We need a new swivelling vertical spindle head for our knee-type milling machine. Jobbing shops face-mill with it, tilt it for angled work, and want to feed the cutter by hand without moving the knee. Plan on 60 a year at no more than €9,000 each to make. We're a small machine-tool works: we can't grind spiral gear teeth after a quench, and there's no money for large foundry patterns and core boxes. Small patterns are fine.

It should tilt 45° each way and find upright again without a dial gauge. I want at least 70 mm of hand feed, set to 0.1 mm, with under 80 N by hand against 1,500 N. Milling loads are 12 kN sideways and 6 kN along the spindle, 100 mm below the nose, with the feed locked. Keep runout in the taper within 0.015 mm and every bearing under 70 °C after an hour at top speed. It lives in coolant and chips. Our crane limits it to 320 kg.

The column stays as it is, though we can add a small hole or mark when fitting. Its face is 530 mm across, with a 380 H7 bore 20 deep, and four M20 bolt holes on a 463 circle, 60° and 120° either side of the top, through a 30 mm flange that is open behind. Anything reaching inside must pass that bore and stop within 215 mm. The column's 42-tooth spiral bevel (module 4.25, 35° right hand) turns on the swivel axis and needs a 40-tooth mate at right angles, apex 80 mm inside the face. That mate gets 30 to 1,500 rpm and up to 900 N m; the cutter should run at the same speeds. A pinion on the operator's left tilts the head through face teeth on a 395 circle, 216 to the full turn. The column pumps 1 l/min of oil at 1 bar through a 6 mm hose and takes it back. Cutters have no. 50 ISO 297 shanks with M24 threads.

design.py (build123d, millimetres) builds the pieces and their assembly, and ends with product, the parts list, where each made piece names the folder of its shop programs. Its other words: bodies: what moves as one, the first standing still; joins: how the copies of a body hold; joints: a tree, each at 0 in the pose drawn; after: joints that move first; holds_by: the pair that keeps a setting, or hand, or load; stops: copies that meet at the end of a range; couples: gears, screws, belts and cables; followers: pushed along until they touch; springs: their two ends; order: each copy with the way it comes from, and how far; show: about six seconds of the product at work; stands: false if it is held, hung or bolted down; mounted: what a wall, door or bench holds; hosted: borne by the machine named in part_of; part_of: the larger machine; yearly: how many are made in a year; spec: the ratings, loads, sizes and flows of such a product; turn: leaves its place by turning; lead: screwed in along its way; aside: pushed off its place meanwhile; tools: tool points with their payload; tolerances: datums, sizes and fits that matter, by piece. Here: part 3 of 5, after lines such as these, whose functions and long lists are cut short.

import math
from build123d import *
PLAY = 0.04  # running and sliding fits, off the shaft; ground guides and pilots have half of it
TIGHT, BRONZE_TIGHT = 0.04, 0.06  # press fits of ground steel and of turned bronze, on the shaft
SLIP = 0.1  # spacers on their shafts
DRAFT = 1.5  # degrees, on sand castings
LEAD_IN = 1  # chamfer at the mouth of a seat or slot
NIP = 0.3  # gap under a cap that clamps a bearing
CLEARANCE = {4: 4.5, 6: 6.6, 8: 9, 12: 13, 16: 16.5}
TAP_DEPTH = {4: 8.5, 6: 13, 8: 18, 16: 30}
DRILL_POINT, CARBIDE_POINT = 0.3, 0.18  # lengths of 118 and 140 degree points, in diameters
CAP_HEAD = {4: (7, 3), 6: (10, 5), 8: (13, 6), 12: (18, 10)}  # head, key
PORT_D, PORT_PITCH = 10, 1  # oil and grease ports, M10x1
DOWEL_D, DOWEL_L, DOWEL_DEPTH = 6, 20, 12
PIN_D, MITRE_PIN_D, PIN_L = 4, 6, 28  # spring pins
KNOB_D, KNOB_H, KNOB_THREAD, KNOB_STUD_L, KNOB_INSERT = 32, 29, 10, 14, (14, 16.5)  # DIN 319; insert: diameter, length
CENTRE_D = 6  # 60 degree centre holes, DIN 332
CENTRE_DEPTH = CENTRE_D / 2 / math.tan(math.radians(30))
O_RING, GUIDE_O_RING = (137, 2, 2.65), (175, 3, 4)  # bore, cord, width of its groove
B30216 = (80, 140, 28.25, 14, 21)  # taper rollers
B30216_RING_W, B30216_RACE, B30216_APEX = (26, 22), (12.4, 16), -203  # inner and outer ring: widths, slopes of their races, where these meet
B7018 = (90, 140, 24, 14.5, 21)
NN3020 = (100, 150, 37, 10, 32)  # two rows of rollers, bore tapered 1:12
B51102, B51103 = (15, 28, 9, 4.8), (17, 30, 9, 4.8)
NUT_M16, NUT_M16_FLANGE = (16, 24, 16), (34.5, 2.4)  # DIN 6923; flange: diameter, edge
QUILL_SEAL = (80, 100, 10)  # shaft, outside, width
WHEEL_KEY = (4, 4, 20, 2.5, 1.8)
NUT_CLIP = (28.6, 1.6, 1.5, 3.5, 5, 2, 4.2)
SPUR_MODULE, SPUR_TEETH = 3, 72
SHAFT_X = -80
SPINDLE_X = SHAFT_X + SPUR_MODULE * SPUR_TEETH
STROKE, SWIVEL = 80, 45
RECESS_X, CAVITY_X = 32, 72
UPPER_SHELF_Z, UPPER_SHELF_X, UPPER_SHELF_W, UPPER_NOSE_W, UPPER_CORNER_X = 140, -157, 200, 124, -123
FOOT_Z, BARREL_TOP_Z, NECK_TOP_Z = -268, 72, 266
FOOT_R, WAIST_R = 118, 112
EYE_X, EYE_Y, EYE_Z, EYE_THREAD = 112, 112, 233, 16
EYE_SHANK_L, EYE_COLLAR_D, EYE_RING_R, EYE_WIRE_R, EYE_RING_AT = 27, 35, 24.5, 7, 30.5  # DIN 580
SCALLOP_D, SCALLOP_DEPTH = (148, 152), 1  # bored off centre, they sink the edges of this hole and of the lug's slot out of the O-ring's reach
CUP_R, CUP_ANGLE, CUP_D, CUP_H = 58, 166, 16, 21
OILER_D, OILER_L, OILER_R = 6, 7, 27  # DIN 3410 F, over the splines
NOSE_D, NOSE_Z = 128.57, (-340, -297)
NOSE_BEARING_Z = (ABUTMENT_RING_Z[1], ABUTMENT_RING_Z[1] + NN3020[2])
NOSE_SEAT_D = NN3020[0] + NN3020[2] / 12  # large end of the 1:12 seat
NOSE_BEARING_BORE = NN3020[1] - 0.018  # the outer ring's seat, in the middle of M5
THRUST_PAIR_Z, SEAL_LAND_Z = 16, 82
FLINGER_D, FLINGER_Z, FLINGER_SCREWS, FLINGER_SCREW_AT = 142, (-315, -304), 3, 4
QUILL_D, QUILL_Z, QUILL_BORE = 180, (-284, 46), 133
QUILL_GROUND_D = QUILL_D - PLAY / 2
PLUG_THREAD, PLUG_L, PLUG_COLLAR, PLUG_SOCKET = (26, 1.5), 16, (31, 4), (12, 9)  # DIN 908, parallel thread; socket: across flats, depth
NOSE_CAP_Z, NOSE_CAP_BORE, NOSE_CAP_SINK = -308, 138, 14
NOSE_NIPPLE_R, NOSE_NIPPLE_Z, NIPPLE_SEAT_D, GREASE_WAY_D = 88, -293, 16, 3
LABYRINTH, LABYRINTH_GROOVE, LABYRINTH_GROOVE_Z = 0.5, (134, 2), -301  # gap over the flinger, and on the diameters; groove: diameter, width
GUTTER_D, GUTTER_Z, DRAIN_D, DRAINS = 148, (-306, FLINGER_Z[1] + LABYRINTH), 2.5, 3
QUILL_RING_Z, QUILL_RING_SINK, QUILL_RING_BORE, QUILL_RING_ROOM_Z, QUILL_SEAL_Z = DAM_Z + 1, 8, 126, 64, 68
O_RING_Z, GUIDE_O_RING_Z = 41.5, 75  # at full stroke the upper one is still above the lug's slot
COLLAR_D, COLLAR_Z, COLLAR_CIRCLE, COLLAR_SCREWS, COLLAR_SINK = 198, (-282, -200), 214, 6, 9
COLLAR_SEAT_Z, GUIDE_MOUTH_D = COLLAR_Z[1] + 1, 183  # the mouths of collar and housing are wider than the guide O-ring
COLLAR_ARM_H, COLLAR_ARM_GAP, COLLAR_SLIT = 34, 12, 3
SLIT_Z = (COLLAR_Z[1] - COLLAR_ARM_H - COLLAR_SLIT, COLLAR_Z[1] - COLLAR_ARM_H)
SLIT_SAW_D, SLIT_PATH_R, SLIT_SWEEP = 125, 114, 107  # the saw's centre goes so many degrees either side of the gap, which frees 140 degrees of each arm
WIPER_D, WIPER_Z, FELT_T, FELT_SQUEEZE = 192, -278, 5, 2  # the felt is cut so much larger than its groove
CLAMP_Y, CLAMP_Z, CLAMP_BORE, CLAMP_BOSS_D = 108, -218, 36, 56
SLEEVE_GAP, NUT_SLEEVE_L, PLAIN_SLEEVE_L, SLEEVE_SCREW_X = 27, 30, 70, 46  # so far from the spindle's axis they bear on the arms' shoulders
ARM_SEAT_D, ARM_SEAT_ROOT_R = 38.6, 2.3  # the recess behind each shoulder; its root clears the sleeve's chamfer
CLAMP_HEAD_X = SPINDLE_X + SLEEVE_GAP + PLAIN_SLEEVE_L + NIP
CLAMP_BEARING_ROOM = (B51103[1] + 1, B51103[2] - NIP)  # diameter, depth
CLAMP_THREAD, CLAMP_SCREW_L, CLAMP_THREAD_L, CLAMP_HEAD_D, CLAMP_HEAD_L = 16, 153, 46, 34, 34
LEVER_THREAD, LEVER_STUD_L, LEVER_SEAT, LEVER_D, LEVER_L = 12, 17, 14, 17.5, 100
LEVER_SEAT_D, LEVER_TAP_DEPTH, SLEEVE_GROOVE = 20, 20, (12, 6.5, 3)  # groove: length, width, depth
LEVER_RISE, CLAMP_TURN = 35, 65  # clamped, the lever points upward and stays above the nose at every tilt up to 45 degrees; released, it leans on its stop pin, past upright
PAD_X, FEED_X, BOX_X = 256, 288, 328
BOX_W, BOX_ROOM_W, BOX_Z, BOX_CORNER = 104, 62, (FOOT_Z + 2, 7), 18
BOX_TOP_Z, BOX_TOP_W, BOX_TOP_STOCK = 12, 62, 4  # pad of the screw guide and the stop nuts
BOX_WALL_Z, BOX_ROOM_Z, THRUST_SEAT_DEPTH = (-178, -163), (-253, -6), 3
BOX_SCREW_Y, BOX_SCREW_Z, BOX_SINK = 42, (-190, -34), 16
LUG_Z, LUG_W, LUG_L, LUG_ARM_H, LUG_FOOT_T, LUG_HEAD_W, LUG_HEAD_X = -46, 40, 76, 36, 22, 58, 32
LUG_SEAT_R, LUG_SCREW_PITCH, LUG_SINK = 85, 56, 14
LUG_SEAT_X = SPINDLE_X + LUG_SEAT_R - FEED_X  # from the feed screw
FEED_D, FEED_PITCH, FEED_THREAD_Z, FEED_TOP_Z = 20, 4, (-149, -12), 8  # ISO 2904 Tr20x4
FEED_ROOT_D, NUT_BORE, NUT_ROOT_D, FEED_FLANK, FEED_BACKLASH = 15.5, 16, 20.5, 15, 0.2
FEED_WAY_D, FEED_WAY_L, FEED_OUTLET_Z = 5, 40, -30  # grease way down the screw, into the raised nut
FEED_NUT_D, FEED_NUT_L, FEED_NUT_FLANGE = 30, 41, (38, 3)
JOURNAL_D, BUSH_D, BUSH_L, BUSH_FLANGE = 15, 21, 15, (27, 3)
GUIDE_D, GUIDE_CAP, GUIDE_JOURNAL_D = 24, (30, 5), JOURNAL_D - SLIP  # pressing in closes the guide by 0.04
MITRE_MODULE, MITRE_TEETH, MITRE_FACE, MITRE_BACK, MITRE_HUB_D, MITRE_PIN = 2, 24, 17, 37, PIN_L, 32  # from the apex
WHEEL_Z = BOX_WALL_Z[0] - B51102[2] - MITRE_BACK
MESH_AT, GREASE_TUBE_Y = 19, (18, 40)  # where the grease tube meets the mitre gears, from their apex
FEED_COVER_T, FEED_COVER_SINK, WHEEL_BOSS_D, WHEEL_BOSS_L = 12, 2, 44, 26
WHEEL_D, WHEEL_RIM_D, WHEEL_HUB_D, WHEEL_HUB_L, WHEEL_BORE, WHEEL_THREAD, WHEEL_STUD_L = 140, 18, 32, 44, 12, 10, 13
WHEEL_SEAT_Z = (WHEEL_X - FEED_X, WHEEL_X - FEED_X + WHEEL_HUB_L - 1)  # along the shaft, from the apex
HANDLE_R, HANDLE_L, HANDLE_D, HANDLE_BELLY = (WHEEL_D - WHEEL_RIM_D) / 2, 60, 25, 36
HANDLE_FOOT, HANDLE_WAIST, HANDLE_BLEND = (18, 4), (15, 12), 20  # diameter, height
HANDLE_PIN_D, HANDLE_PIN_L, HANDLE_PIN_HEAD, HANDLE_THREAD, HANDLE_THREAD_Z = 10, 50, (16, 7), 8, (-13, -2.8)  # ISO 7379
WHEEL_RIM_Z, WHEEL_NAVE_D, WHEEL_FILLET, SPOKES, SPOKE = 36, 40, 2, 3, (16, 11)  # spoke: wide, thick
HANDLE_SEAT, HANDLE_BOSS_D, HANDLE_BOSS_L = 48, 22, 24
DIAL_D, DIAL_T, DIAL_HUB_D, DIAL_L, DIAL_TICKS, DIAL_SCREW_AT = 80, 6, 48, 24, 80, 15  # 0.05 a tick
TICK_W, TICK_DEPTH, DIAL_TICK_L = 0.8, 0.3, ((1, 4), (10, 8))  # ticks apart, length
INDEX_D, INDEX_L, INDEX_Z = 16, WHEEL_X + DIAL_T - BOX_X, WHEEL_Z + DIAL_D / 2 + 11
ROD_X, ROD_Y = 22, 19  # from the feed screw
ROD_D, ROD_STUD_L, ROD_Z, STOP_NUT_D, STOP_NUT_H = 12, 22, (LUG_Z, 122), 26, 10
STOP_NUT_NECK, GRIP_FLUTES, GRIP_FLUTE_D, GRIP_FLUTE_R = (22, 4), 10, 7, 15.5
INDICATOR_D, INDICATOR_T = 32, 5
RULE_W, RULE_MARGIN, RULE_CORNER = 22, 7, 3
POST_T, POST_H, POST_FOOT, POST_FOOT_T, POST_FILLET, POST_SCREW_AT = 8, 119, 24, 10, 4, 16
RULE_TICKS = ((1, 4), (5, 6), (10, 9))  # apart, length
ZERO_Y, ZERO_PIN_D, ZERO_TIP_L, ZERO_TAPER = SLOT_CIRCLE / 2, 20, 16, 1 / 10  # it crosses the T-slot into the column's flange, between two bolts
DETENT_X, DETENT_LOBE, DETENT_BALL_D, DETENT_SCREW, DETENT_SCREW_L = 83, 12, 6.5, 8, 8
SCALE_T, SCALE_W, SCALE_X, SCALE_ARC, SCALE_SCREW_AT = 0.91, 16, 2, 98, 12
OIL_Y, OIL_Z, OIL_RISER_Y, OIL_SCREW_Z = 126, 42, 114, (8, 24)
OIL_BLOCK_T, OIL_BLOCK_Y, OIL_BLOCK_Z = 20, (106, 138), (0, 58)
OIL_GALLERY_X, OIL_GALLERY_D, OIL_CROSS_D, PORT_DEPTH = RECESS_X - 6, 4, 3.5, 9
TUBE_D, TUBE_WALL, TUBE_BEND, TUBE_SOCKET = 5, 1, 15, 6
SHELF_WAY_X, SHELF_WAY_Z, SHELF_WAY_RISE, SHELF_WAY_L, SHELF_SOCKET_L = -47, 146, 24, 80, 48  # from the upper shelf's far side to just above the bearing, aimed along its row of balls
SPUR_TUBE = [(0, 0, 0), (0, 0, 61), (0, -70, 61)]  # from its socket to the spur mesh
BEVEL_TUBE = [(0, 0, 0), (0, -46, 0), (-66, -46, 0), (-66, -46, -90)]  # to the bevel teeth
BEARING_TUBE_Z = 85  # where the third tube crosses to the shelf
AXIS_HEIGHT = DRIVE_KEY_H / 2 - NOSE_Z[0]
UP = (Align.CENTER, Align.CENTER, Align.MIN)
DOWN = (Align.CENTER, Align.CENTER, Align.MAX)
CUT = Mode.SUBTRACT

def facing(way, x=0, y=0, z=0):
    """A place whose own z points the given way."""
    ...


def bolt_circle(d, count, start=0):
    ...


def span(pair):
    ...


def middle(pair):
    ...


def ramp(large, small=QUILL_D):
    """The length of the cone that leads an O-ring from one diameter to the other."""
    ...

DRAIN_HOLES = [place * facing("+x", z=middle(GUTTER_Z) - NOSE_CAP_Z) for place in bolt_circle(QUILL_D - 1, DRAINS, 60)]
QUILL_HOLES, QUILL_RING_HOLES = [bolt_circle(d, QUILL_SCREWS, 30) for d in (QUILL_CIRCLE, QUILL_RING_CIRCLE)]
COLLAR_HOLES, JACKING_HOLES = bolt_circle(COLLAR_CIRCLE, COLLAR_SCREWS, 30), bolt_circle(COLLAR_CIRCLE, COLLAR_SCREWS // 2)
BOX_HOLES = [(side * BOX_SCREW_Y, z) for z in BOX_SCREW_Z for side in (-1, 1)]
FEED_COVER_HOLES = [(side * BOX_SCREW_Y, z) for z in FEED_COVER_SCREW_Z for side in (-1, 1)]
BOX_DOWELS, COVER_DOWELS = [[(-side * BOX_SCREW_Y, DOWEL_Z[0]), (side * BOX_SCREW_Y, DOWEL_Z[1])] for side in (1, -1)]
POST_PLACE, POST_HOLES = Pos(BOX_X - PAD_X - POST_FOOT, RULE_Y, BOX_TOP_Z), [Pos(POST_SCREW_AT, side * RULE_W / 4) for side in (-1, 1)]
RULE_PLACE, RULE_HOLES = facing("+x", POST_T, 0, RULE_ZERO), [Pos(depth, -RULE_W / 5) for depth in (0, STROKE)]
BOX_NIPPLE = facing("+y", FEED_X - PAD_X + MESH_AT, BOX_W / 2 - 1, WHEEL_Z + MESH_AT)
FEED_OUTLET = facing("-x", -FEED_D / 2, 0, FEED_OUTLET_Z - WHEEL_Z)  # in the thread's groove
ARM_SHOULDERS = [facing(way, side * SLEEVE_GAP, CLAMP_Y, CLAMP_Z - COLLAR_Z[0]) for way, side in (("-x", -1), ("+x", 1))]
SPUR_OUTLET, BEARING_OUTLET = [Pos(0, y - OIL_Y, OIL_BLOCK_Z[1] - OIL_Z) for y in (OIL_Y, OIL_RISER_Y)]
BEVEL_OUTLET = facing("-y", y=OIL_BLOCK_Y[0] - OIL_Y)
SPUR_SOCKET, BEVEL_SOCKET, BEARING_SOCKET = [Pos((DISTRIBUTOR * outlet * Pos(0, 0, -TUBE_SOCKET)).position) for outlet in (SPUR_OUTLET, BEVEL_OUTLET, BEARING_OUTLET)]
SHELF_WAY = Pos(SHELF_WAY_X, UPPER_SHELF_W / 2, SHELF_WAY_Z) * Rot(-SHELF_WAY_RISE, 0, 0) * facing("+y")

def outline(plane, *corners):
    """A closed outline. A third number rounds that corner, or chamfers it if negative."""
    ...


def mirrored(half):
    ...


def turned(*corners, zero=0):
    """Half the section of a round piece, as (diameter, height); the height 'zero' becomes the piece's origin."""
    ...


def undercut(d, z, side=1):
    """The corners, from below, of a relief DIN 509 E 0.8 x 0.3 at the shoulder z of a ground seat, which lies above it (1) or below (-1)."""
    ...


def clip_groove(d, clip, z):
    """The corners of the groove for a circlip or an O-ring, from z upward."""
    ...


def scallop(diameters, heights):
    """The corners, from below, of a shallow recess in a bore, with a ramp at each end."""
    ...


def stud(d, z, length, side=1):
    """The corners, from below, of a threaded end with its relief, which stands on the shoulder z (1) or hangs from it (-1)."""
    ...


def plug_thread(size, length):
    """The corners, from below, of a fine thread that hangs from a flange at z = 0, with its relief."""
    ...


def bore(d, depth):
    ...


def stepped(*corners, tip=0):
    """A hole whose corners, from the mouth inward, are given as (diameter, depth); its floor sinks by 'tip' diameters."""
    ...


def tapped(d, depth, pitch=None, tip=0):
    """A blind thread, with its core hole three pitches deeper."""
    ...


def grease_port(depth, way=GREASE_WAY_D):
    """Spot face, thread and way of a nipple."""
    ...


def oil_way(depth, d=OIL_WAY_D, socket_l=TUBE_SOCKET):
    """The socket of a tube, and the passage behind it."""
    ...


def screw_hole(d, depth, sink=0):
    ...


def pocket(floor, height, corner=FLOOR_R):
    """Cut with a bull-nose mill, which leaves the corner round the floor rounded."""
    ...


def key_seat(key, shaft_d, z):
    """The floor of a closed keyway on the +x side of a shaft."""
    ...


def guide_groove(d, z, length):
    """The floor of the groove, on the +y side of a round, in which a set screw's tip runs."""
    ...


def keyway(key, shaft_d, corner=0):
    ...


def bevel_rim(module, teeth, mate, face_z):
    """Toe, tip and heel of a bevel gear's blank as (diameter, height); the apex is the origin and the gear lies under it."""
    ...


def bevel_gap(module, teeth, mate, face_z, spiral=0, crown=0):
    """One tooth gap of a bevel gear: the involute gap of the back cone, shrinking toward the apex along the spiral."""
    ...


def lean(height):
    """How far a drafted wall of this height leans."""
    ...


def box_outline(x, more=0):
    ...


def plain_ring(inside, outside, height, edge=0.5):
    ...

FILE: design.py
def make_nose_cap():
    """With the flinger it forms a labyrinth: a grooved gap holds the grease, and a drained gutter takes what the flinger throws off."""
    joint, spigot, floor = QUILL_Z[0] - NIP, NOSE_BEARING_BORE - PLAY, NOSE_NIPPLE_Z - 3
    gap, mouth = NOSE_D + LABYRINTH, FLINGER_D + LABYRINTH
    with BuildPart() as cap:
        revolve(turned((mouth, NOSE_CAP_Z), (QUILL_D - 1, NOSE_CAP_Z, -1), (QUILL_D - 1, joint), (spigot, joint), (spigot, NOSE_BEARING_Z[0], -0.5),
                       (NOSE_CAP_BORE, NOSE_BEARING_Z[0]), (NOSE_CAP_BORE, floor), (gap, floor), *reversed(clip_groove(gap, LABYRINTH_GROOVE, LABYRINTH_GROOVE_Z)),
                       (gap, GUTTER_Z[1]), (GUTTER_D, GUTTER_Z[1]), (GUTTER_D, GUTTER_Z[0]), (mouth, GUTTER_Z[0]), zero=NOSE_CAP_Z))
        with Locations(*[facing("-z") * hole for hole in QUILL_HOLES]):
            screw_hole(6, joint - NOSE_CAP_Z, NOSE_CAP_SINK)
        with Locations(facing("+x", NOSE_NIPPLE_R, 0, NOSE_NIPPLE_Z - NOSE_CAP_Z)):
            grease_port(NOSE_NIPPLE_R)
        with Locations(*DRAIN_HOLES):
            bore(DRAIN_D, (QUILL_D - GUTTER_D) / 2)
    return cap.part


def make_quill_ring():
    """Clamps the thrust pair and closes the quill like a piston: a lip seal and two O-rings keep gear oil out of quill and feed box."""
    d, joint, spigot, bearing_z = QUILL_D - NIP, QUILL_Z[1] + NIP, B7018[1] - PLAY, THRUST_PAIR_Z + B7018[2]
    with BuildPart() as ring:
        revolve(turned((QUILL_SEAL[1], QUILL_RING_Z, -1), (d, QUILL_RING_Z, -1), *reversed(clip_groove(d, GUIDE_O_RING[::2], GUIDE_O_RING_Z)), (d, joint), (spigot, joint),
                       *reversed(clip_groove(spigot, O_RING[::2], O_RING_Z)), (spigot, bearing_z, -0.5),
                       (QUILL_RING_BORE, bearing_z), (QUILL_RING_BORE, QUILL_RING_ROOM_Z), (QUILL_SEAL[1] - 8, QUILL_RING_ROOM_Z),
                       (QUILL_SEAL[1] - 8, QUILL_SEAL_Z), (QUILL_SEAL[1], QUILL_SEAL_Z), zero=QUILL_RING_Z))
        with Locations(*QUILL_RING_HOLES):
            screw_hole(6, QUILL_RING_Z - joint, QUILL_RING_SINK)
    return ring.part


# ---- Quill clamp

def collar_gap():
    """The floor of the gap between the arms."""
    with BuildSketch(Plane.XY.offset(middle(SLIT_Z) - COLLAR_Z[0])) as floor:
        with Locations((0, (QUILL_D + COLLAR_D) / 4)):
            SlotCenterToCenter(COLLAR_D - QUILL_D, COLLAR_ARM_GAP, rotation=90)
    return floor.sketch


def arm_seat(shoulder):
    """The floor of the round recess in which a sleeve lies; above and below it the arm keeps its whole thickness."""
    with BuildSketch(Plane(shoulder)) as floor:
        Circle(ARM_SEAT_D / 2)
    return floor.sketch


def clamp_collar_blank():
    """Cones lead the guide O-ring into its bore and over the slit."""
    (bottom, top), felt_top = COLLAR_Z, WIPER_Z + FELT_T
    with BuildPart() as blank:
        revolve(turned((GUIDE_MOUTH_D, bottom, -1), (2 * FOOT_R, bottom, -1.5), (2 * FOOT_R, FOOT_Z), *undercut(COLLAR_D - PLAY, FOOT_Z), (COLLAR_D - PLAY, top, -1),
                       (QUILL_D, top, -0.5), *reversed(scallop((QUILL_D, QUILL_D + 2 * SCALLOP_DEPTH), SLIT_Z)), (QUILL_D, felt_top + ramp(GUIDE_MOUTH_D)),
                       *reversed(clip_groove(GUIDE_MOUTH_D, (WIPER_D, FELT_T), WIPER_Z)), zero=bottom))
    return blank.part


def make_clamp_collar():
    """A slit and a gap free two long arms. The sleeves draw their ends together, so that they grip all round like a band and leave the quill round."""
    bottom, top = COLLAR_Z
    with BuildPart() as collar:
        add(clamp_collar_blank())
        for shoulder in ARM_SHOULDERS:
            pocket(arm_seat(shoulder), CLAMP_BORE, ARM_SEAT_ROOT_R)
        extrude(collar_gap(), top - bottom, mode=CUT)
        with BuildSketch(Plane.XY.offset(SLIT_Z[0] - bottom)):
            with BuildLine(mode=Mode.PRIVATE):
                path = CenterArc((0, 0), SLIT_PATH_R, 90 - SLIT_SWEEP, 2 * SLIT_SWEEP)
            SlotArc(path.edge(), SLIT_SAW_D)
        extrude(amount=COLLAR_SLIT, dir=(0, 0, 1), mode=CUT)
        with Locations(*[facing("-z") * hole for hole in COLLAR_HOLES]):
            screw_hole(8, FOOT_Z - bottom, COLLAR_SINK)
        with Locations(*[facing("-z") * hole for hole in JACKING_HOLES]):  # threads for forcing it off
            bore(8, FOOT_Z - bottom)
    return collar.part


def make_quill_wiper():
    return plain_ring(QUILL_GROUND_D, WIPER_D + FELT_SQUEEZE, FELT_T, 0)


def sleeve_groove():
    """A set screw keeps the sleeve from turning."""
    return guide_groove(CLAMP_BORE, SLEEVE_SCREW_X, SLEEVE_GROOVE[0])


def clamp_sleeve(length, hole):
    """Its inner end bears on the shoulder of one arm. The origin lies on the clamp's axis, abreast of the quill."""
    with BuildPart() as sleeve:
        revolve(turned((hole, 0), (CLAMP_BORE - PLAY, 0, -1), (CLAMP_BORE - PLAY, length, -0.5), (hole, length), zero=-SLEEVE_GAP))
        extrude(sleeve_groove(), SLEEVE_GROOVE[2], mode=CUT)
    return sleeve.part


def make_threaded_clamp_sleeve():
    return clamp_sleeve(NUT_SLEEVE_L, CLAMP_THREAD)


def make_plain_clamp_sleeve():
    """Shrouds the thrust bearing under the screw's head; its seat is faced at assembly until a firm pull brings the lever down to 35 degrees above level."""
    with BuildPart() as sleeve:
        add(clamp_sleeve(PLAIN_SLEEVE_L, CLEARANCE[CLAMP_THREAD]))
        with Locations((0, 0, SLEEVE_GAP + PLAIN_SLEEVE_L)):
            bore(*CLAMP_BEARING_ROOM)
    return sleeve.part


def clamp_screw_blank():
    seat_d, seat_l = B51103[0] - PLAY / 2, B51103[2] / 2
    with BuildPart() as blank:
        revolve(turned((0, -CLAMP_SCREW_L), (CLAMP_THREAD, -CLAMP_SCREW_L, -1.5), (CLAMP_THREAD, -seat_l - 1), (seat_d, -seat_l), *undercut(seat_d, 0, -1),
                       (CLAMP_HEAD_D, 0, -1), (CLAMP_HEAD_D, CLAMP_HEAD_L, 5), (0, CLAMP_HEAD_L)))
    return blank.part


def make_clamp_screw():
    with BuildPart() as screw:
        add(clamp_screw_blank())
        with Locations(facing("+y", 0, LEVER_SEAT, CLAMP_HEAD_L / 2)):
            Cylinder(LEVER_SEAT_D / 2, CLAMP_HEAD_D, align=UP, mode=CUT)
            tapped(LEVER_THREAD, LEVER_TAP_DEPTH)
    return screw.part


def make_clamp_lever():
    with BuildPart() as lever:
        revolve(turned(*stud(LEVER_THREAD, 0, LEVER_STUD_L, -1), (LEVER_D, 0, -0.5), (LEVER_D, LEVER_L, -0.5), *stud(KNOB_THREAD, LEVER_L, KNOB_STUD_L)))
    return lever.part


# ---- Quill feed

def lug_foot(x):
    with BuildSketch(Plane.YZ.offset(x)) as foot:
        SlotOverall(LUG_L - PLAY, LUG_W - PLAY, rotation=90)
    return foot.sketch


def lug_arm(z):
    """Its neck clears the housing's slot."""
    root, neck = LUG_SEAT_X + LUG_FOOT_T, LUG_W / 2 - 2
    half = [(root, (LUG_W - PLAY) / 2), (root + 5, neck, 8), (4 - LUG_HEAD_X, neck, 8), (14 - LUG_HEAD_X, LUG_HEAD_W / 2, 8), (LUG_HEAD_X, LUG_HEAD_W / 2, 8)]
    return outline(Plane.XY.offset(z), *mirrored(half))


def make_quill_lug():
    """Its foot is let into the quill and runs in the housing's slot. The origin lies on the feed screw's axis."""
    with BuildPart() as lug:
        extrude(lug_foot(LUG_SEAT_X), LUG_FOOT_T)
        extrude(lug_arm(0), LUG_ARM_H / 2, both=True)
        Hole(FEED_NUT_D / 2)
        with Locations((ROD_X, ROD_Y, LUG_ARM_H / 2)):
            bore(ROD_D, LUG_ARM_H)
        with Locations(facing("+x", LUG_HEAD_X)):
            bore(6, LUG_HEAD_X)
        with Locations(*[facing("+x", LUG_SEAT_X + LUG_FOOT_T, 0, side * LUG_SCREW_PITCH / 2) for side in (-1, 1)]):
            screw_hole(8, LUG_FOOT_T, LUG_SINK)
    return lug.part


def thread_root_width(root_d):
    """How wide the trapezoidal groove is at its root."""
    return (FEED_PITCH + FEED_BACKLASH) / 2 - abs(root_d - (FEED_D - FEED_PITCH / 2)) * math.tan(math.radians(FEED_FLANK))


def thread_groove(root_d, mouth_d):
    """One turn of the trapezoidal groove, starting on +x at z = 0."""
    root = thread_root_width(root_d) / 2
    mouth = root + abs(mouth_d - root_d) / 2 * math.tan(math.radians(FEED_FLANK))
    with BuildPart() as groove:
        with BuildLine():
            Helix(FEED_PITCH, FEED_PITCH, FEED_D / 2)
        sweep(turned(*mirrored([(root_d, root), (mouth_d, mouth)])), is_frenet=True)
    return groove.part


def thread_turns(z0, z1, phase=0):
    """Where each turn starts, for a thread that runs out at both heights."""
    return [(0, 0, phase + k * FEED_PITCH) for k in range(math.floor((z0 - phase) / FEED_PITCH - 0.5), math.ceil((z1 - phase) / FEED_PITCH + 0.5))]


def feed_nut_blank():
    (flange_d, flange_t), seat_d = FEED_NUT_FLANGE, FEED_NUT_D + BRONZE_TIGHT
    with BuildPart() as blank:
        revolve(turned((NUT_BORE, -flange_t, -2.5), (flange_d, -flange_t, -0.5), (flange_d, 0), *undercut(seat_d, 0),
                       *clip_groove(seat_d, NUT_CLIP, LUG_ARM_H), (seat_d, FEED_NUT_L, -1), (NUT_BORE, FEED_NUT_L, -2.5)))
    return blank.part


def make_feed_nut():
    """Its flange lifts the lug, and a circlip pulls the lug down. The origin lies on the flange's seat."""
    groove, phase = thread_groove(NUT_ROOT_D, NUT_BORE - 1), (WHEEL_Z + FEED_PITCH / 2 - LUG_Z + LUG_ARM_H / 2) % FEED_PITCH
    with BuildPart() as nut:
        add(feed_nut_blank())
        for start in thread_turns(-FEED_NUT_FLANGE[1], FEED_NUT_L, phase):
            with Locations(start):
                add(groove, mode=CUT)
    return nut.part


def feed_screw_blank():
    d, end = JOURNAL_D - PLAY, WHEEL_Z + MITRE_FACE
    with BuildPart() as blank:
        revolve(turned((0, end), (d, end, -1), (d, FEED_THREAD_Z[0]), (FEED_D, FEED_THREAD_Z[0]), (FEED_D, FEED_THREAD_Z[1] - 2.5),
                       (GUIDE_JOURNAL_D, FEED_THREAD_Z[1]), (GUIDE_JOURNAL_D, FEED_TOP_Z, -1), (CENTRE_D, FEED_TOP_Z), (0, FEED_TOP_Z - CENTRE_DEPTH), zero=WHEEL_Z))
    return blank.part


def make_feed_screw():
    """The origin is the apex of the mitre gears."""
    groove = thread_groove(FEED_ROOT_D, FEED_D + 1)
    with BuildPart() as screw:
        add(feed_screw_blank())
        for start in thread_turns(*[z - WHEEL_Z for z in FEED_THREAD_Z]):
            with Locations(start):
                add(groove, mode=CUT)
        with Locations(facing("+x", z=MITRE_PIN)):
            Hole(MITRE_PIN_D / 2)
        with Locations((0, 0, FEED_TOP_Z - WHEEL_Z)):
            stepped((FEED_WAY_D, 0), (FEED_WAY_D, FEED_WAY_L), tip=DRILL_POINT)
        with Locations(FEED_OUTLET):
            bore(GREASE_WAY_D, FEED_D / 2)
    return screw.part


def make_thrust_collar():
    """Ground at assembly to take up the feed screw's end play."""
    return plain_ring(JOURNAL_D, B51102[1], FEED_THREAD_Z[0] - BOX_WALL_Z[1] - B51102[2])


def make_screw_guide():
    """Steadies the feed screw's upper end; the nipple that closes it greases its bore and, through the screw, the nut."""
    cap_d, cap_t = GUIDE_CAP
    with BuildPart() as guide:
        revolve(turned((PORT_D, FEED_TOP_Z + 2), (JOURNAL_D, FEED_TOP_Z + 2), (JOURNAL_D, BOX_ROOM_Z[1], -0.5), (GUIDE_D + BRONZE_TIGHT, BOX_ROOM_Z[1], -1),
                       *undercut(GUIDE_D + BRONZE_TIGHT, BOX_TOP_Z, -1), (cap_d, BOX_TOP_Z), (cap_d, BOX_TOP_Z + cap_t, -1), (PORT_D, BOX_TOP_Z + cap_t), zero=BOX_TOP_Z))
    return guide.part


def mitre_blank():
    toe, tip, heel = bevel_rim(MITRE_MODULE, MITRE_TEETH, MITRE_TEETH, -MITRE_FACE)
    with BuildPart() as blank:
        revolve(turned((JOURNAL_D, -MITRE_FACE, -0.5), toe, tip, heel, (MITRE_HUB_D, heel[1]), (MITRE_HUB_D, -MITRE_BACK, -0.5), (JOURNAL_D, -MITRE_BACK, -0.5)))
    return blank.part


def make_mitre_gear():
    gap = bevel_gap(MITRE_MODULE, MITRE_TEETH, MITRE_TEETH, -MITRE_FACE)
    with BuildPart() as gear:
        add(mitre_blank())
        with PolarLocations(0, MITRE_TEETH):
            add(gap, mode=CUT)
        with Locations(facing("+x", z=-MITRE_PIN)):
            Hole(MITRE_PIN_D / 2)
    return gear.part


def feed_box_casting(stock=0):
    """Parted in the middle of its depth, with the top pad as cast; 'stock' lies on both joint faces."""
    half = (BOX_X - PAD_X) / 2
    parting, flare = Plane.YZ.offset(half), lean(half + stock)
    with BuildPart() as casting:
        with BuildSketch(parting) as plan:
            with Locations((0, middle(BOX_Z))):
                RectangleRounded(BOX_W + 2 * lean(half), span(BOX_Z) + 2 * lean(half), BOX_CORNER + lean(half))
            with Locations((0, BOX_TOP_Z + BOX_TOP_STOCK)):  # top pad
                Rectangle(BOX_TOP_W, BOX_CORNER, align=(Align.CENTER, Align.MAX))
            fillet([vertex for vertex in plan.vertices() if math.isclose(abs(vertex.X), BOX_TOP_W / 2)], 2.5)
        extrude(amount=half + stock, taper=DRAFT)
        with BuildSketch(parting.offset(half + stock)):  # rooms of the gears and of the lug
            for room in ((BOX_ROOM_Z[0], BOX_WALL_Z[0] - THRUST_SEAT_DEPTH), (BOX_WALL_Z[1] + THRUST_SEAT_DEPTH, BOX_ROOM_Z[1])):
                with Locations((0, middle(room))):
                    RectangleRounded(BOX_ROOM_W + 2 * flare, span(room) + 2 * flare, 6 + flare)
        extrude(amount=-half - stock, taper=DRAFT, mode=CUT)
        mirror(about=parting)
    return casting.part


def thrust_seats():
    """The floors of the two pockets that face the wall for the thrust bearings."""
    with BuildSketch(Plane.YZ.offset(FEED_X - PAD_X - B51102[1] / 2 - 1)) as floors:
        with Locations((0, BOX_WALL_Z[0] - 12), (0, BOX_WALL_Z[1] + 12)):
            RectangleRounded(B51102[1] + 20, 24, 9)
    return floors.sketch


def make_feed_box():
    """The origin lies on the back face, at the height of the swivel axis."""
    depth, screw_x = BOX_X - PAD_X, FEED_X - PAD_X
    with BuildPart() as box:
        add(feed_box_casting())
        split(bisect_by=Plane.XY.offset(BOX_TOP_Z), keep=Keep.BOTTOM)
        extrude(thrust_seats(), depth, mode=CUT)
        with Locations((screw_x, 0, BOX_TOP_Z)):
            bore(GUIDE_D, BOX_TOP_Z - LUG_Z)
            bore(BUSH_D, BOX_TOP_Z - BOX_WALL_Z[0])
        with Locations((screw_x + ROD_X, ROD_Y, BOX_TOP_Z)):
            bore(CLEARANCE[ROD_D], BOX_TOP_Z - LUG_Z)
        with Locations(*[facing("+x", depth, y, z) for y, z in BOX_HOLES]):
            screw_hole(8, depth, BOX_SINK)
        with Locations(*[facing("+x", depth, y, z) for y, z in FEED_COVER_HOLES]):
            tapped(6, TAP_DEPTH[6])
        with Locations(*[facing(way, x, y, z) for way, x, dowels in (("-x", 0, BOX_DOWELS), ("+x", depth, COVER_DOWELS)) for y, z in dowels]):
            bore(DOWEL_D, DOWEL_DEPTH)
        with Locations(*[POST_PLACE * hole for hole in POST_HOLES]):
            tapped(4, TAP_DEPTH[4])
        with Locations(BOX_NIPPLE):
            grease_port(BOX_W / 2, TUBE_D + SLIP)
    return box.part


def make_grease_tube():
    """Leads from the box's nipple into the mesh of the mitre gears."""
    return plain_ring(TUBE_D - 2 * TUBE_WALL, TUBE_D, span(GREASE_TUBE_Y), 0)


def feed_cover_casting(stock=0):
    """'stock' lies on the back and on the ends of boss and index post."""
    with BuildPart() as casting:
        extrude(box_outline(-stock, lean(stock)), FEED_COVER_T + stock, taper=DRAFT)
        for d, length, z in ((WHEEL_BOSS_D, WHEEL_BOSS_L, WHEEL_Z), (INDEX_D, INDEX_L, INDEX_Z)):
            with Locations(facing("+x", z=z)):
                Cone(d / 2 + lean(length), d / 2 - lean(stock), length + stock, align=UP)
        fillet(casting.faces().filter_by(Plane.YZ).sort_by(Axis.X)[1].edges(), 3)
    return casting.part


def make_feed_cover():
    """Carries the handwheel shaft and the dial's index. The origin lies on the back face, at the height of the swivel axis."""
    with BuildPart() as cover:
        add(feed_cover_casting())
        with Locations(facing("+x", z=WHEEL_Z)):
            Hole(BUSH_D / 2)
        with Locations(facing("+x", INDEX_L, 0, INDEX_Z)):
            Box(2 * INDEX_D, TICK_W, TICK_DEPTH, align=DOWN, mode=CUT)
        with Locations(*[facing("+x", FEED_COVER_T, y, z) for y, z in FEED_COVER_HOLES]):
            screw_hole(6, FEED_COVER_T, FEED_COVER_SINK)
        with Locations(*[facing("+x", FEED_COVER_T, y, z) for y, z in COVER_DOWELS]):
            bore(DOWEL_D, FEED_COVER_T)
    return cover.part


def handwheel_shaft_blank():
    d, seat, (shoulder, seat_end) = JOURNAL_D - PLAY, WHEEL_BORE - PLAY / 2, WHEEL_SEAT_Z
    with BuildPart() as blank:
        revolve(turned((0, MITRE_FACE), (d, MITRE_FACE, -1), (d, shoulder), *undercut(seat, shoulder), (seat, seat_end, -0.5), *stud(WHEEL_THREAD, seat_end, WHEEL_STUD_L)))
    return blank.part


def make_handwheel_shaft():
    """The origin is the apex of the mitre gears."""
    with BuildPart() as shaft:
        add(handwheel_shaft_blank())
        extrude(key_seat(WHEEL_KEY, WHEEL_BORE, WHEEL_SEAT_Z[0] + WHEEL_HUB_L / 2), WHEEL_KEY[1], mode=CUT)
        with Locations(facing("+x", z=MITRE_PIN)):
            Hole(MITRE_PIN_D / 2)
    return shaft.part


def parted_boss(d, z0, z1):
    """Half the section of a boss that is widest at the handwheel's parting."""
    return turned((0, z0), (d - 2 * lean(WHEEL_RIM_Z - z0), z0), (d, WHEEL_RIM_Z), (d - 2 * lean(z1 - WHEEL_RIM_Z), z1), (0, z1))


def handwheel_casting(stock=0):
    """Parted in the plane of the rim; 'stock' lies on both ends of the hub and on the handle's seat."""
    with BuildPart() as boss:
        revolve(parted_boss(HANDLE_BOSS_D, HANDLE_SEAT - HANDLE_BOSS_L, HANDLE_SEAT + stock))
    with BuildPart() as spoke:
        with BuildSketch(Plane.YZ):
            SlotOverall(*SPOKE)
        extrude(amount=HANDLE_R)
    with BuildPart() as casting:
        revolve(parted_boss(WHEEL_NAVE_D, -stock, WHEEL_HUB_L + stock))
        with Locations((0, 0, WHEEL_RIM_Z)):
            with PolarLocations(0, SPOKES):
                add(spoke.part)
            fillet(casting.edges(Select.NEW), WHEEL_FILLET)
            Torus(HANDLE_R, WHEEL_RIM_D / 2)
            fillet(casting.edges(Select.NEW), WHEEL_FILLET)
        with Locations((HANDLE_R, 0)):
            add(boss.part)
        fillet(casting.edges(Select.NEW), WHEEL_FILLET)
    return casting.part

def make_handwheel():
    with BuildPart() as wheel:
        add(handwheel_casting())
        revolve(turned((WHEEL_HUB_D - 1, 0), (DIAL_HUB_D, 0), (DIAL_HUB_D, DIAL_L), (WHEEL_HUB_D - PLAY, DIAL_L), (WHEEL_HUB_D - PLAY, 0.5)), mode=CUT)  # seat of the dial
        with Locations((0, 0, WHEEL_HUB_L)):
            bore(WHEEL_BORE, WHEEL_HUB_L)
        extrude(keyway(WHEEL_KEY, WHEEL_BORE), WHEEL_HUB_L, mode=CUT)
        with Locations((HANDLE_R, 0, HANDLE_SEAT)):
            bore(HANDLE_THREAD, HANDLE_BOSS_L)
    return wheel.part


def make_handle():
    """Turns on a shoulder screw."""
    with BuildPart() as handle:
        revolve(turned((0, 0), (HANDLE_FOOT[0], 0, -0.5), HANDLE_FOOT, (*HANDLE_WAIST, HANDLE_BLEND), (HANDLE_D, HANDLE_BELLY, HANDLE_BLEND), (HANDLE_D, HANDLE_L, 3), (0, HANDLE_L)))
        with Locations((0, 0, HANDLE_L)):
            bore(HANDLE_PIN_D + SLIP, HANDLE_L)
            bore(HANDLE_PIN_HEAD[0] + 1, HANDLE_L - HANDLE_PIN_L + NIP)
    return handle.part


def make_dial():
    with BuildPart() as dial:
        revolve(turned((WHEEL_HUB_D, 0, -0.5), (DIAL_D, 0, -0.5), (DIAL_D, DIAL_T), (DIAL_HUB_D, DIAL_T), (DIAL_HUB_D, DIAL_L, -1), (WHEEL_HUB_D, DIAL_L, -0.5)))
        with BuildSketch(Plane.XY.offset(DIAL_T)):
            for step, length in DIAL_TICK_L:
                with PolarLocations(DIAL_D / 2, DIAL_TICKS // step):
                    SlotOverall(2 * length, TICK_W)
        extrude(amount=-TICK_DEPTH, mode=CUT)
        with Locations(facing("+x", DIAL_HUB_D / 2, 0, DIAL_SCREW_AT)):
            bore(4, DIAL_HUB_D / 2)
    return dial.part


def make_stop_rod():
    """Screwed into the lug until the indicator reads zero. The origin lies on its lower end."""
    length = span(ROD_Z)
    with BuildPart() as rod:
        revolve(turned((0, 0), (ROD_D, 0, -1.2), (ROD_D, length, -1.2), (CENTRE_D, length), (0, length - CENTRE_DEPTH)))
        with Locations((0, 0, length)):
            tapped(4, TAP_DEPTH[4])
    return rod.part


def make_depth_indicator():
    """Its rim reads the depth scale, and it keeps the stop nuts on the rod."""
    with BuildPart() as indicator:
        revolve(turned((CLEARANCE[4], 0), (INDICATOR_D, 0), (INDICATOR_D, 1), (ROD_D + 8, 2), (ROD_D + 8, INDICATOR_T, -0.5), (CLEARANCE[4], INDICATOR_T)))
    return indicator.part


def post_section(y, inside_r=POST_FILLET):
    return outline(Plane.XZ.offset(-y), (0, 0), (POST_FOOT, 0), (POST_FOOT, POST_FOOT_T, 2), (POST_T, POST_FOOT_T, inside_r), (POST_T, POST_H, 2), (0, POST_H, 2))


def make_scale_post():
    """Carries the depth scale beside the stop rod. The origin lies under its heel."""
    with BuildPart() as post:
        extrude(post_section(0), RULE_W / 2, both=True)
        with Locations(*POST_HOLES):
            Hole(CLEARANCE[4] / 2)
        with Locations(*[RULE_PLACE * hole for hole in RULE_HOLES]):
            bore(4, POST_T)
    return post.part


def rule_outline():
    with BuildSketch() as sketch:
        with Locations((STROKE / 2, 0)):
            RectangleRounded(STROKE + 2 * RULE_MARGIN, RULE_W, RULE_CORNER)
    return sketch.sketch


def make_depth_scale():
    """A strip with a tick for each millimetre. The origin lies on its back, abreast of the zero."""
    with BuildPart() as rule:
        extrude(rule_outline(), SCALE_T)
        with BuildSketch(Plane.XY.offset(SCALE_T)):
            for step, length in RULE_TICKS:
                with Locations((STROKE / 2, RULE_W / 2)):
                    with GridLocations(step, 0, STROKE // step + 1, 1):
                        Rectangle(TICK_W / 2, 2 * length)
        extrude(amount=-TICK_DEPTH, mode=CUT)
        with Locations(*RULE_HOLES):
            Hole(CLEARANCE[4] / 2)
    return rule.part


def make_stop_nut():
    """Two of them, locked against each other, set the depth."""
    with BuildPart() as nut:
        revolve(turned((ROD_D, 0), (STOP_NUT_NECK[0], 0, -0.5), STOP_NUT_NECK, (STOP_NUT_D, STOP_NUT_NECK[1], -0.5), (STOP_NUT_D, STOP_NUT_H, -0.5), (ROD_D, STOP_NUT_H)))
        with PolarLocations(GRIP_FLUTE_R, GRIP_FLUTES):
            Hole(GRIP_FLUTE_D / 2)
    return nut.part


# ---- Oil

def make_oil_distributor():
    """The origin is where the inlet meets the passages."""
    front = RECESS_X - OIL_BLOCK_T - OIL_GALLERY_X
    with BuildPart() as block:
        with Locations((front + OIL_BLOCK_T / 2, middle(OIL_BLOCK_Y) - OIL_Y, middle(OIL_BLOCK_Z) - OIL_Z)):
            Box(OIL_BLOCK_T, span(OIL_BLOCK_Y), span(OIL_BLOCK_Z))
        with Locations(facing("-x", front)):
            tapped(PORT_D, PORT_DEPTH, PORT_PITCH)
            bore(OIL_GALLERY_D, OIL_GALLERY_D / 2 - front)
        with Locations(SPUR_OUTLET, BEARING_OUTLET):
            oil_way(OIL_BLOCK_Z[1] - OIL_Z)
        with Locations(BEVEL_OUTLET):
            oil_way(OIL_Y - OIL_BLOCK_Y[0], OIL_CROSS_D)
        with Locations(*[facing("-x", front, 0, z - OIL_Z) for z in OIL_SCREW_Z]):
            screw_hole(6, OIL_BLOCK_T)
    return block.part


def oil_tube(corners):
    with BuildPart() as tube:
        with BuildLine():
            FilletPolyline(*corners, radius=TUBE_BEND)
        with BuildSketch(Plane(corners[0], z_dir=corners[1])):
            Circle(TUBE_D / 2)
            Circle(TUBE_D / 2 - TUBE_WALL, mode=CUT)
        sweep()
    return tube.part


def make_spur_oil_tube():
    return oil_tube(SPUR_TUBE)


def make_bevel_oil_tube():
    return oil_tube(BEVEL_TUBE)


def bearing_tube_path():
    """From its socket round the spur gear, and into the way in the upper shelf."""
    reach = (OIL_RISER_Y - UPPER_SHELF_W / 2) / math.cos(math.radians(SHELF_WAY_RISE))
    knee, end = [tuple((SHELF_WAY * Pos(0, 0, along)).position - BEARING_SOCKET.position) for along in (reach, LEAD_IN - TUBE_SOCKET)]
    level = BEARING_TUBE_Z - BEARING_SOCKET.position.Z
    return [(0, 0, 0), (0, 0, level), (knee[0], 0, level), knee, end]


def make_bearing_oil_tube():
    return oil_tube(bearing_tube_path())


# ---- Bought parts

def hexagon(flats, z=0):
    with BuildSketch(Plane.XY.offset(z)) as sketch:
        RegularPolygon(flats / 2, 6, major_radius=False)
    return sketch.sketch


def cap_screw(d, length):
    head, key = CAP_HEAD[d]
    with BuildPart() as screw:
        revolve(turned((0, -length), (d, -length, -0.6), (d, 0), (head, 0), (head, d, -d / 10), (0, d)))
        extrude(hexagon(key, d), -0.55 * d, mode=CUT)
    return screw.part


def set_screw(d, length):
    with BuildPart() as screw:
        revolve(turned((0, -length), (d, -length, -0.6), (d, 0), (0, 0)))
        extrude(hexagon(d / 2), -0.55 * d, mode=CUT)
    return screw.part


def hex_nut(d, flats, height):
    corners, edge = 1.2 * flats, 0.06 * flats
    with BuildPart() as nut:
        revolve(turned((d, 0), (0.98 * flats, 0), (corners, edge), (corners, height - edge), (0.98 * flats, height), (d, height)))
        extrude(hexagon(flats), height, mode=Mode.INTERSECT)
    return nut.part


def make_extractor_nut():
    (d, flats, _), (flange_d, edge) = NUT_M16, NUT_M16_FLANGE
    with BuildPart() as nut:
        add(hex_nut(*NUT_M16))
        revolve(turned((d, 0), (flange_d, 0), (flange_d, edge), (flats - 1, 2 * edge), (d, 2 * edge)))
    return nut.part


def lock_nut(size):
    d, _, outside, width = size
    screw = facing("+x", outside / 2, 0, 0.62 * width)
    with BuildPart() as nut:
        revolve(turned((d, 0), (outside, 0, -outside / 20), (outside, width), (d, width)))
        with PolarLocations(outside / 2, 3, 60):
            Box(0.4 * width, width / 2, 3 * width, mode=CUT)
        with Locations(*[Rot(0, 0, 120 * k) * screw for k in range(3)]):  # locking screws
            bore(min(8, 0.4 * width), 1)
            bore(min(4, 0.2 * width), 2)
    return nut.part


def outer_ring(size, angular=False, seals=0):
    """An angular-contact ring has its high shoulder on z = 0."""
    inside, outside, width, ball, _ = size
    mean = (inside + outside) / 2
    front = [(mean + 0.94 * ball, width), (mean + 0.94 * ball, width / 2), (mean + 0.6 * ball, width / 2)] if angular else [(mean + 0.6 * ball, width)]
    with BuildPart() as ring:
        revolve(turned((mean + 0.6 * ball, 0), (outside, 0, -1.1), (outside, width, -1.1), *front))
        with Locations((0, 0, width / 2)):
            Torus(mean / 2, 0.52 * ball, mode=CUT)
        for z in (1, width - 2)[:seals]:
            with Locations((0, 0, z)):
                add(plain_ring(mean - 0.6 * ball + NIP, mean + ball, 1, 0))
    return ring.part


def inner_ring(size):
    """With its balls and cage."""
    inside, outside, width, ball, count = size
    mean = (inside + outside) / 2
    with BuildPart() as ring:
        revolve(turned((inside, 0, -1.1), (mean - 0.6 * ball, 0), (mean - 0.6 * ball, width), (inside, width, -1.1)))
        with BuildSketch(Plane.XZ):
            with Locations((mean / 2, width / 2)):
                Rectangle(0.24 * ball, 0.5 * ball)
        revolve()
        with Locations((0, 0, width / 2)):
            with PolarLocations(mean / 2, count, 180 / count):
                Sphere(ball / 2)
    return ring.part


def race_d(z, ring):
    """The diameter of a hub bearing's inner (0) or outer (1) race."""
    return 2 * (z - B30216_APEX) * math.tan(math.radians(B30216_RACE[ring]))


def make_hub_bearing_outer_ring():
    """Its back lies on z = 0."""
    outside, width = B30216[1], B30216_RING_W[1]
    with BuildPart() as ring:
        revolve(turned((race_d(0, 1) + SLIP, 0), (outside, 0, 2), (outside, width, -0.5), (race_d(width, 1) + SLIP, width)))
    return ring.part


def make_hub_bearing_inner_ring():
    """With its rollers, between two ribs."""
    inside, _, back, roller, count = B30216
    front, length, half = back - B30216_RING_W[0], 0.68 * B30216_RING_W[0], math.tan(math.radians(span(B30216_RACE) / 2))
    low, high, reach = front + 3.5, back - 5, roller / 2 / half + 1
    small, large = race_d(low, 0) + SLIP, race_d(high, 0) + SLIP
    with BuildPart() as ring:
        revolve(turned((inside, front, -0.5), (small + 3, front), (small + 3, low), (small, low), (large, high), (large + 10, high), (large + 10, back), (inside, back, 2.5)))
        with Locations(*[turn * Pos(0, 0, B30216_APEX) * Rot(0, middle(B30216_RACE), 0) * Pos(0, 0, reach) for turn in bolt_circle(0, count, 180 / count)]):
            Cone((reach - length / 2) * half, (reach + length / 2) * half, length)
    return ring.part


def make_nose_bearing_outer_ring():
    inside, outside, width, roller, _ = NN3020
    return plain_ring((inside + outside) / 2 + roller + SLIP, outside, width, 1)


def make_nose_bearing_inner_ring():
    inside, outside, width, roller, count = NN3020
    mean = (inside + outside) / 2
    with BuildPart() as ring:
        revolve(turned((NOSE_SEAT_D, 0), (mean - 0.6 * roller, 0), (mean - 0.6 * roller, width), (inside, width)))
        with Locations((0, 0, width / 4), (0, 0, 3 * width / 4)):
            with PolarLocations(mean / 2, count, 180 / count):
                Cylinder(roller / 2, width / 3)
    return ring.part


def housing_washer(size):
    inside, outside, height, ball = size
    with BuildPart() as washer:
        add(plain_ring(inside + 1, outside, (height - 0.55 * ball) / 2, 0.3))
        with Locations((0, 0, height / 2)):
            Torus((inside + outside) / 4, (ball + PLAY) / 2, mode=CUT)
    return washer.part


def shaft_washer(size):
    inside, outside, height, ball = size
    with BuildPart() as washer:
        with Locations(facing("-z", z=height)):
            add(plain_ring(inside, outside - 0.2, (height - 0.55 * ball) / 2, 0.3))
        with Locations((0, 0, height / 2)):
            Torus((inside + outside) / 4, ball / 2)
    return washer.part


def shaft_seal(size):
    """The air side lies on z = 0."""
    d, outside, w = size
    with BuildPart() as seal:
        revolve(turned((outside, 0, -0.7), (outside, w, -0.7), (outside - 5.5, w), (outside - 5.5, 0.28 * w), (d + 0.6 * w, 0.28 * w), (d + 0.6 * w, 0.55 * w),
                       (d + 0.8 * w, 0.66 * w), (d + 0.6 * w, 0.95 * w), (d + 0.46 * w, 0.95 * w), (d, 0.72 * w), (d + 0.41 * w, 0.28 * w), (d + 0.44 * w, 0)))
    return seal.part


def o_ring(size):
    inside, cord, _ = size
    with BuildPart() as ring:
        Torus((inside + cord) / 2, cord / 2)
    return ring.part


def parallel_key(size):
    with BuildPart() as key:
        with BuildSketch():
            SlotOverall(size[2], size[0])
        extrude(amount=size[1])
        chamfer(key.edges().filter_by(Plane.XY), size[1] / 20)
    return key.part


def circlip(size):
    groove, _, thick, back, lug, hole, gap = size
    r, across = groove / 2, gap / 2 + hole
    with BuildPart() as clip:
        with BuildSketch() as flat:
            with Locations((0, 0.2 * back)):
                Circle(r + 0.8 * back)
            with Locations((-across, -0.6 * r), (across, -0.6 * r)):
                Rectangle(2 * hole, r + lug, align=(Align.CENTER, Align.MAX))
            Circle(r + lug, mode=Mode.INTERSECT)
            Circle(r, mode=CUT)
            Rectangle(gap, r + 2 * lug, align=(Align.CENTER, Align.MAX), mode=CUT)
            fillet(flat.vertices(), 0.15 * back)
            with Locations(*[(side * across, -math.sqrt((r + lug - hole) ** 2 - across**2)) for side in (-1, 1)]):
                Circle(hole / 2, mode=CUT)
        extrude(amount=thick)
    return clip.part


def make_eye_bolt():
    with BuildPart() as bolt:
        revolve(turned((0, -EYE_SHANK_L), (EYE_THREAD, -EYE_SHANK_L, -1.2), (EYE_THREAD, 0), (EYE_COLLAR_D, 0), (EYE_COLLAR_D, EYE_WIRE_R, 2), (10, 12), (0, 12)))
        with Locations(facing("+y", z=EYE_RING_AT)):
            Torus(EYE_RING_R, EYE_WIRE_R)
    return bolt.part


def make_grease_cup():
    with BuildPart() as cup:
        revolve(turned((0, -8), (PORT_D, -8, -0.6), (PORT_D, 0), (12, 0), (12, 8), (CUP_D, 8, -0.5), (CUP_D, CUP_H, 1.5), (0, CUP_H)))
        extrude(hexagon(14), 5)
        Hole(1.5, CUP_H - 3)
    return cup.part


def make_grease_nipple():
    with BuildPart() as nipple:
        revolve(turned((2.5, -5.5), (PORT_D, -5.5, -0.6), (PORT_D, 0), (6, 0), (6, 3), (4.9, 4.4), (4.9, 5.8), (6.5, 6.8), (6.5, 7.9), (3.2, 10.5),
                       (2, 10.5), (2, 10), (0, 10), (0, 3), (2.5, 3)))
        with BuildSketch():
            RegularPolygon(5.5, 6, major_radius=False, rotation=30)
            Circle(1.25, mode=CUT)
        extrude(amount=3)
        with Locations((0, 0, 9.6)):  # check ball
            Sphere(0.9)
    return nipple.part


def make_ball_oiler():
    with BuildPart() as oiler:
        revolve(turned((2.5, 0), (OILER_D, 0, -0.3), (OILER_D, -OILER_L, -0.5), (3.5, -OILER_L), (3.5, -1), (2.5, -1)))
        with Locations((0, 0, -1.5)):  # check ball
            Sphere(1.5)
    return oiler.part


def make_hose_tail():
    with BuildPart() as tail:
        revolve(turned((0, -7), (PORT_D, -7, -0.6), (PORT_D, 0), (6, 0), (6, 10), (7, 10), (6, 15), (7, 15), (6, 20), (7, 20), (5.5, 25), (0, 25)))
        extrude(hexagon(14), 5)
        Hole(2)
    return tail.part


def make_quill_plug():
    (collar_d, collar_t), (flats, depth) = PLUG_COLLAR, PLUG_SOCKET
    with BuildPart() as plug:
        revolve(turned((0, -PLUG_L), *plug_thread(PLUG_THREAD, PLUG_L), (collar_d, 0), (collar_d, collar_t, -0.5), (0, collar_t)))
        extrude(hexagon(flats, collar_t), -depth, mode=CUT)
    return plug.part


def insert_section():
    """The knob is moulded into its waist."""
    d, length = KNOB_INSERT
    return turned((0, 0), (d, 0), *clip_groove(d, (d - 2, length / 3), length / 3), (d, length), (0, length))


def make_ball_knob():
    with BuildPart() as knob:
        with Locations((0, 0, KNOB_H - KNOB_D / 2)):
            Sphere(KNOB_D / 2)
        split(bisect_by=Plane.XY)
        revolve(insert_section(), mode=CUT)
    return knob.part


def make_knob_insert():
    with BuildPart() as insert:
        revolve(insert_section())
        Hole(KNOB_THREAD / 2, KNOB_STUD_L + 1)
    return insert.part


def make_handwheel_bush():
    flange_d, flange_t = BUSH_FLANGE
    with BuildPart() as bush:
        revolve(turned((JOURNAL_D, flange_t, -0.4), (flange_d, flange_t, -0.4), (flange_d, 0), (BUSH_D, 0), (BUSH_D, flange_t - BUSH_L, -0.4), (JOURNAL_D, flange_t - BUSH_L, -0.4)))
    return bush.part


def spring_pin(d, length):
    with BuildPart() as pin:
        Cylinder(d / 2, length)
        chamfer(pin.edges().filter_by(GeomType.CIRCLE), d / 10)
        Hole(0.3 * d)
        Box(d / 8, d, length, align=(Align.CENTER, Align.MIN, Align.CENTER), mode=CUT)
    return pin.part


def dowel(d, length):
    with BuildPart() as pin:
        Cylinder(d / 2, length, align=UP)
        chamfer(pin.edges().filter_by(GeomType.CIRCLE), d / 10)
    return pin.part


def make_dome_nut():
    with BuildPart() as nut:
        add(hex_nut(WHEEL_THREAD, 16, 8))
        revolve(turned((WHEEL_THREAD, 8), (15.2, 8), (15.2, 20, 7.3), (0, 20), (0, 12), (WHEEL_THREAD, 12)))
    return nut.part


def make_handle_pin():
    (head_d, head_l), (tip, neck) = HANDLE_PIN_HEAD, HANDLE_THREAD_Z
    with BuildPart() as pin:
        revolve(turned((0, tip), (HANDLE_THREAD, tip, -0.7), (HANDLE_THREAD, neck), (6.25, neck), (6.25, 0), (HANDLE_PIN_D, 0), (HANDLE_PIN_D, HANDLE_PIN_L),
                       (head_d, HANDLE_PIN_L), (head_d, HANDLE_PIN_L + head_l, -0.7), (0, HANDLE_PIN_L + head_l)))
        extrude(hexagon(5, HANDLE_PIN_L + head_l), -4.2, mode=CUT)
    return pin.part


def make_detent_ball():
    with BuildPart() as ball:
        Sphere(DETENT_BALL_D / 2)
    return ball.part


def make_thumb_screw():
    with BuildPart() as screw:
        revolve(turned((0, -10), (4, -10, -0.4), (4, 0), (8, 0), (8, 6), (16, 6, -0.4), (16, 9.5, -0.4), (0, 9.5)))
    return screw.part


def make_scale_screw():
    with BuildPart() as screw:
        revolve(turned((0, -8), (4, -8, -0.5), (4, 0), (7.6, 0), (7.6, 0.4), (6.4, 1.4), (3.4, 2.2), (0, 2.2)))
        extrude(hexagon(2.5, 2.2), -1.3, mode=CUT)
    return screw.part


# ---- Assembly

HEAD = Pos(0, 0, AXIS_HEIGHT)
CLAMP = HEAD * facing("+x", CLAMP_HEAD_X, CLAMP_Y, CLAMP_Z) * Rot(0, 0, LEVER_RISE)
LEVER = CLAMP * facing("+y", 0, LEVER_SEAT, CLAMP_HEAD_L / 2)
ZERO_PIN = HEAD * facing("+x", y=ZERO_Y)
BOX = HEAD * Pos(PAD_X, 0, 0)


def on_shaft(z, way="+z"):
    return HEAD * facing(way, SHAFT_X, 0, z)


def on_quill(z, way="+z"):
    return HEAD * facing(way, SPINDLE_X, 0, z)


def on_spindle(z, way="+z"):
    """Turned by half a tooth, so that the spur gears mesh."""
    return on_quill(z) * Rot(0, 0, 180 / SPUR_TEETH) * facing(way)


def on_feed(z, way="+z"):
    return HEAD * facing(way, FEED_X, 0, z)


def on_rod(z):
    return on_feed(z) * Pos(ROD_X, ROD_Y)


def on_detent(z, way="+z"):
    return HEAD * facing(way, DETENT_X, ZERO_Y, z)
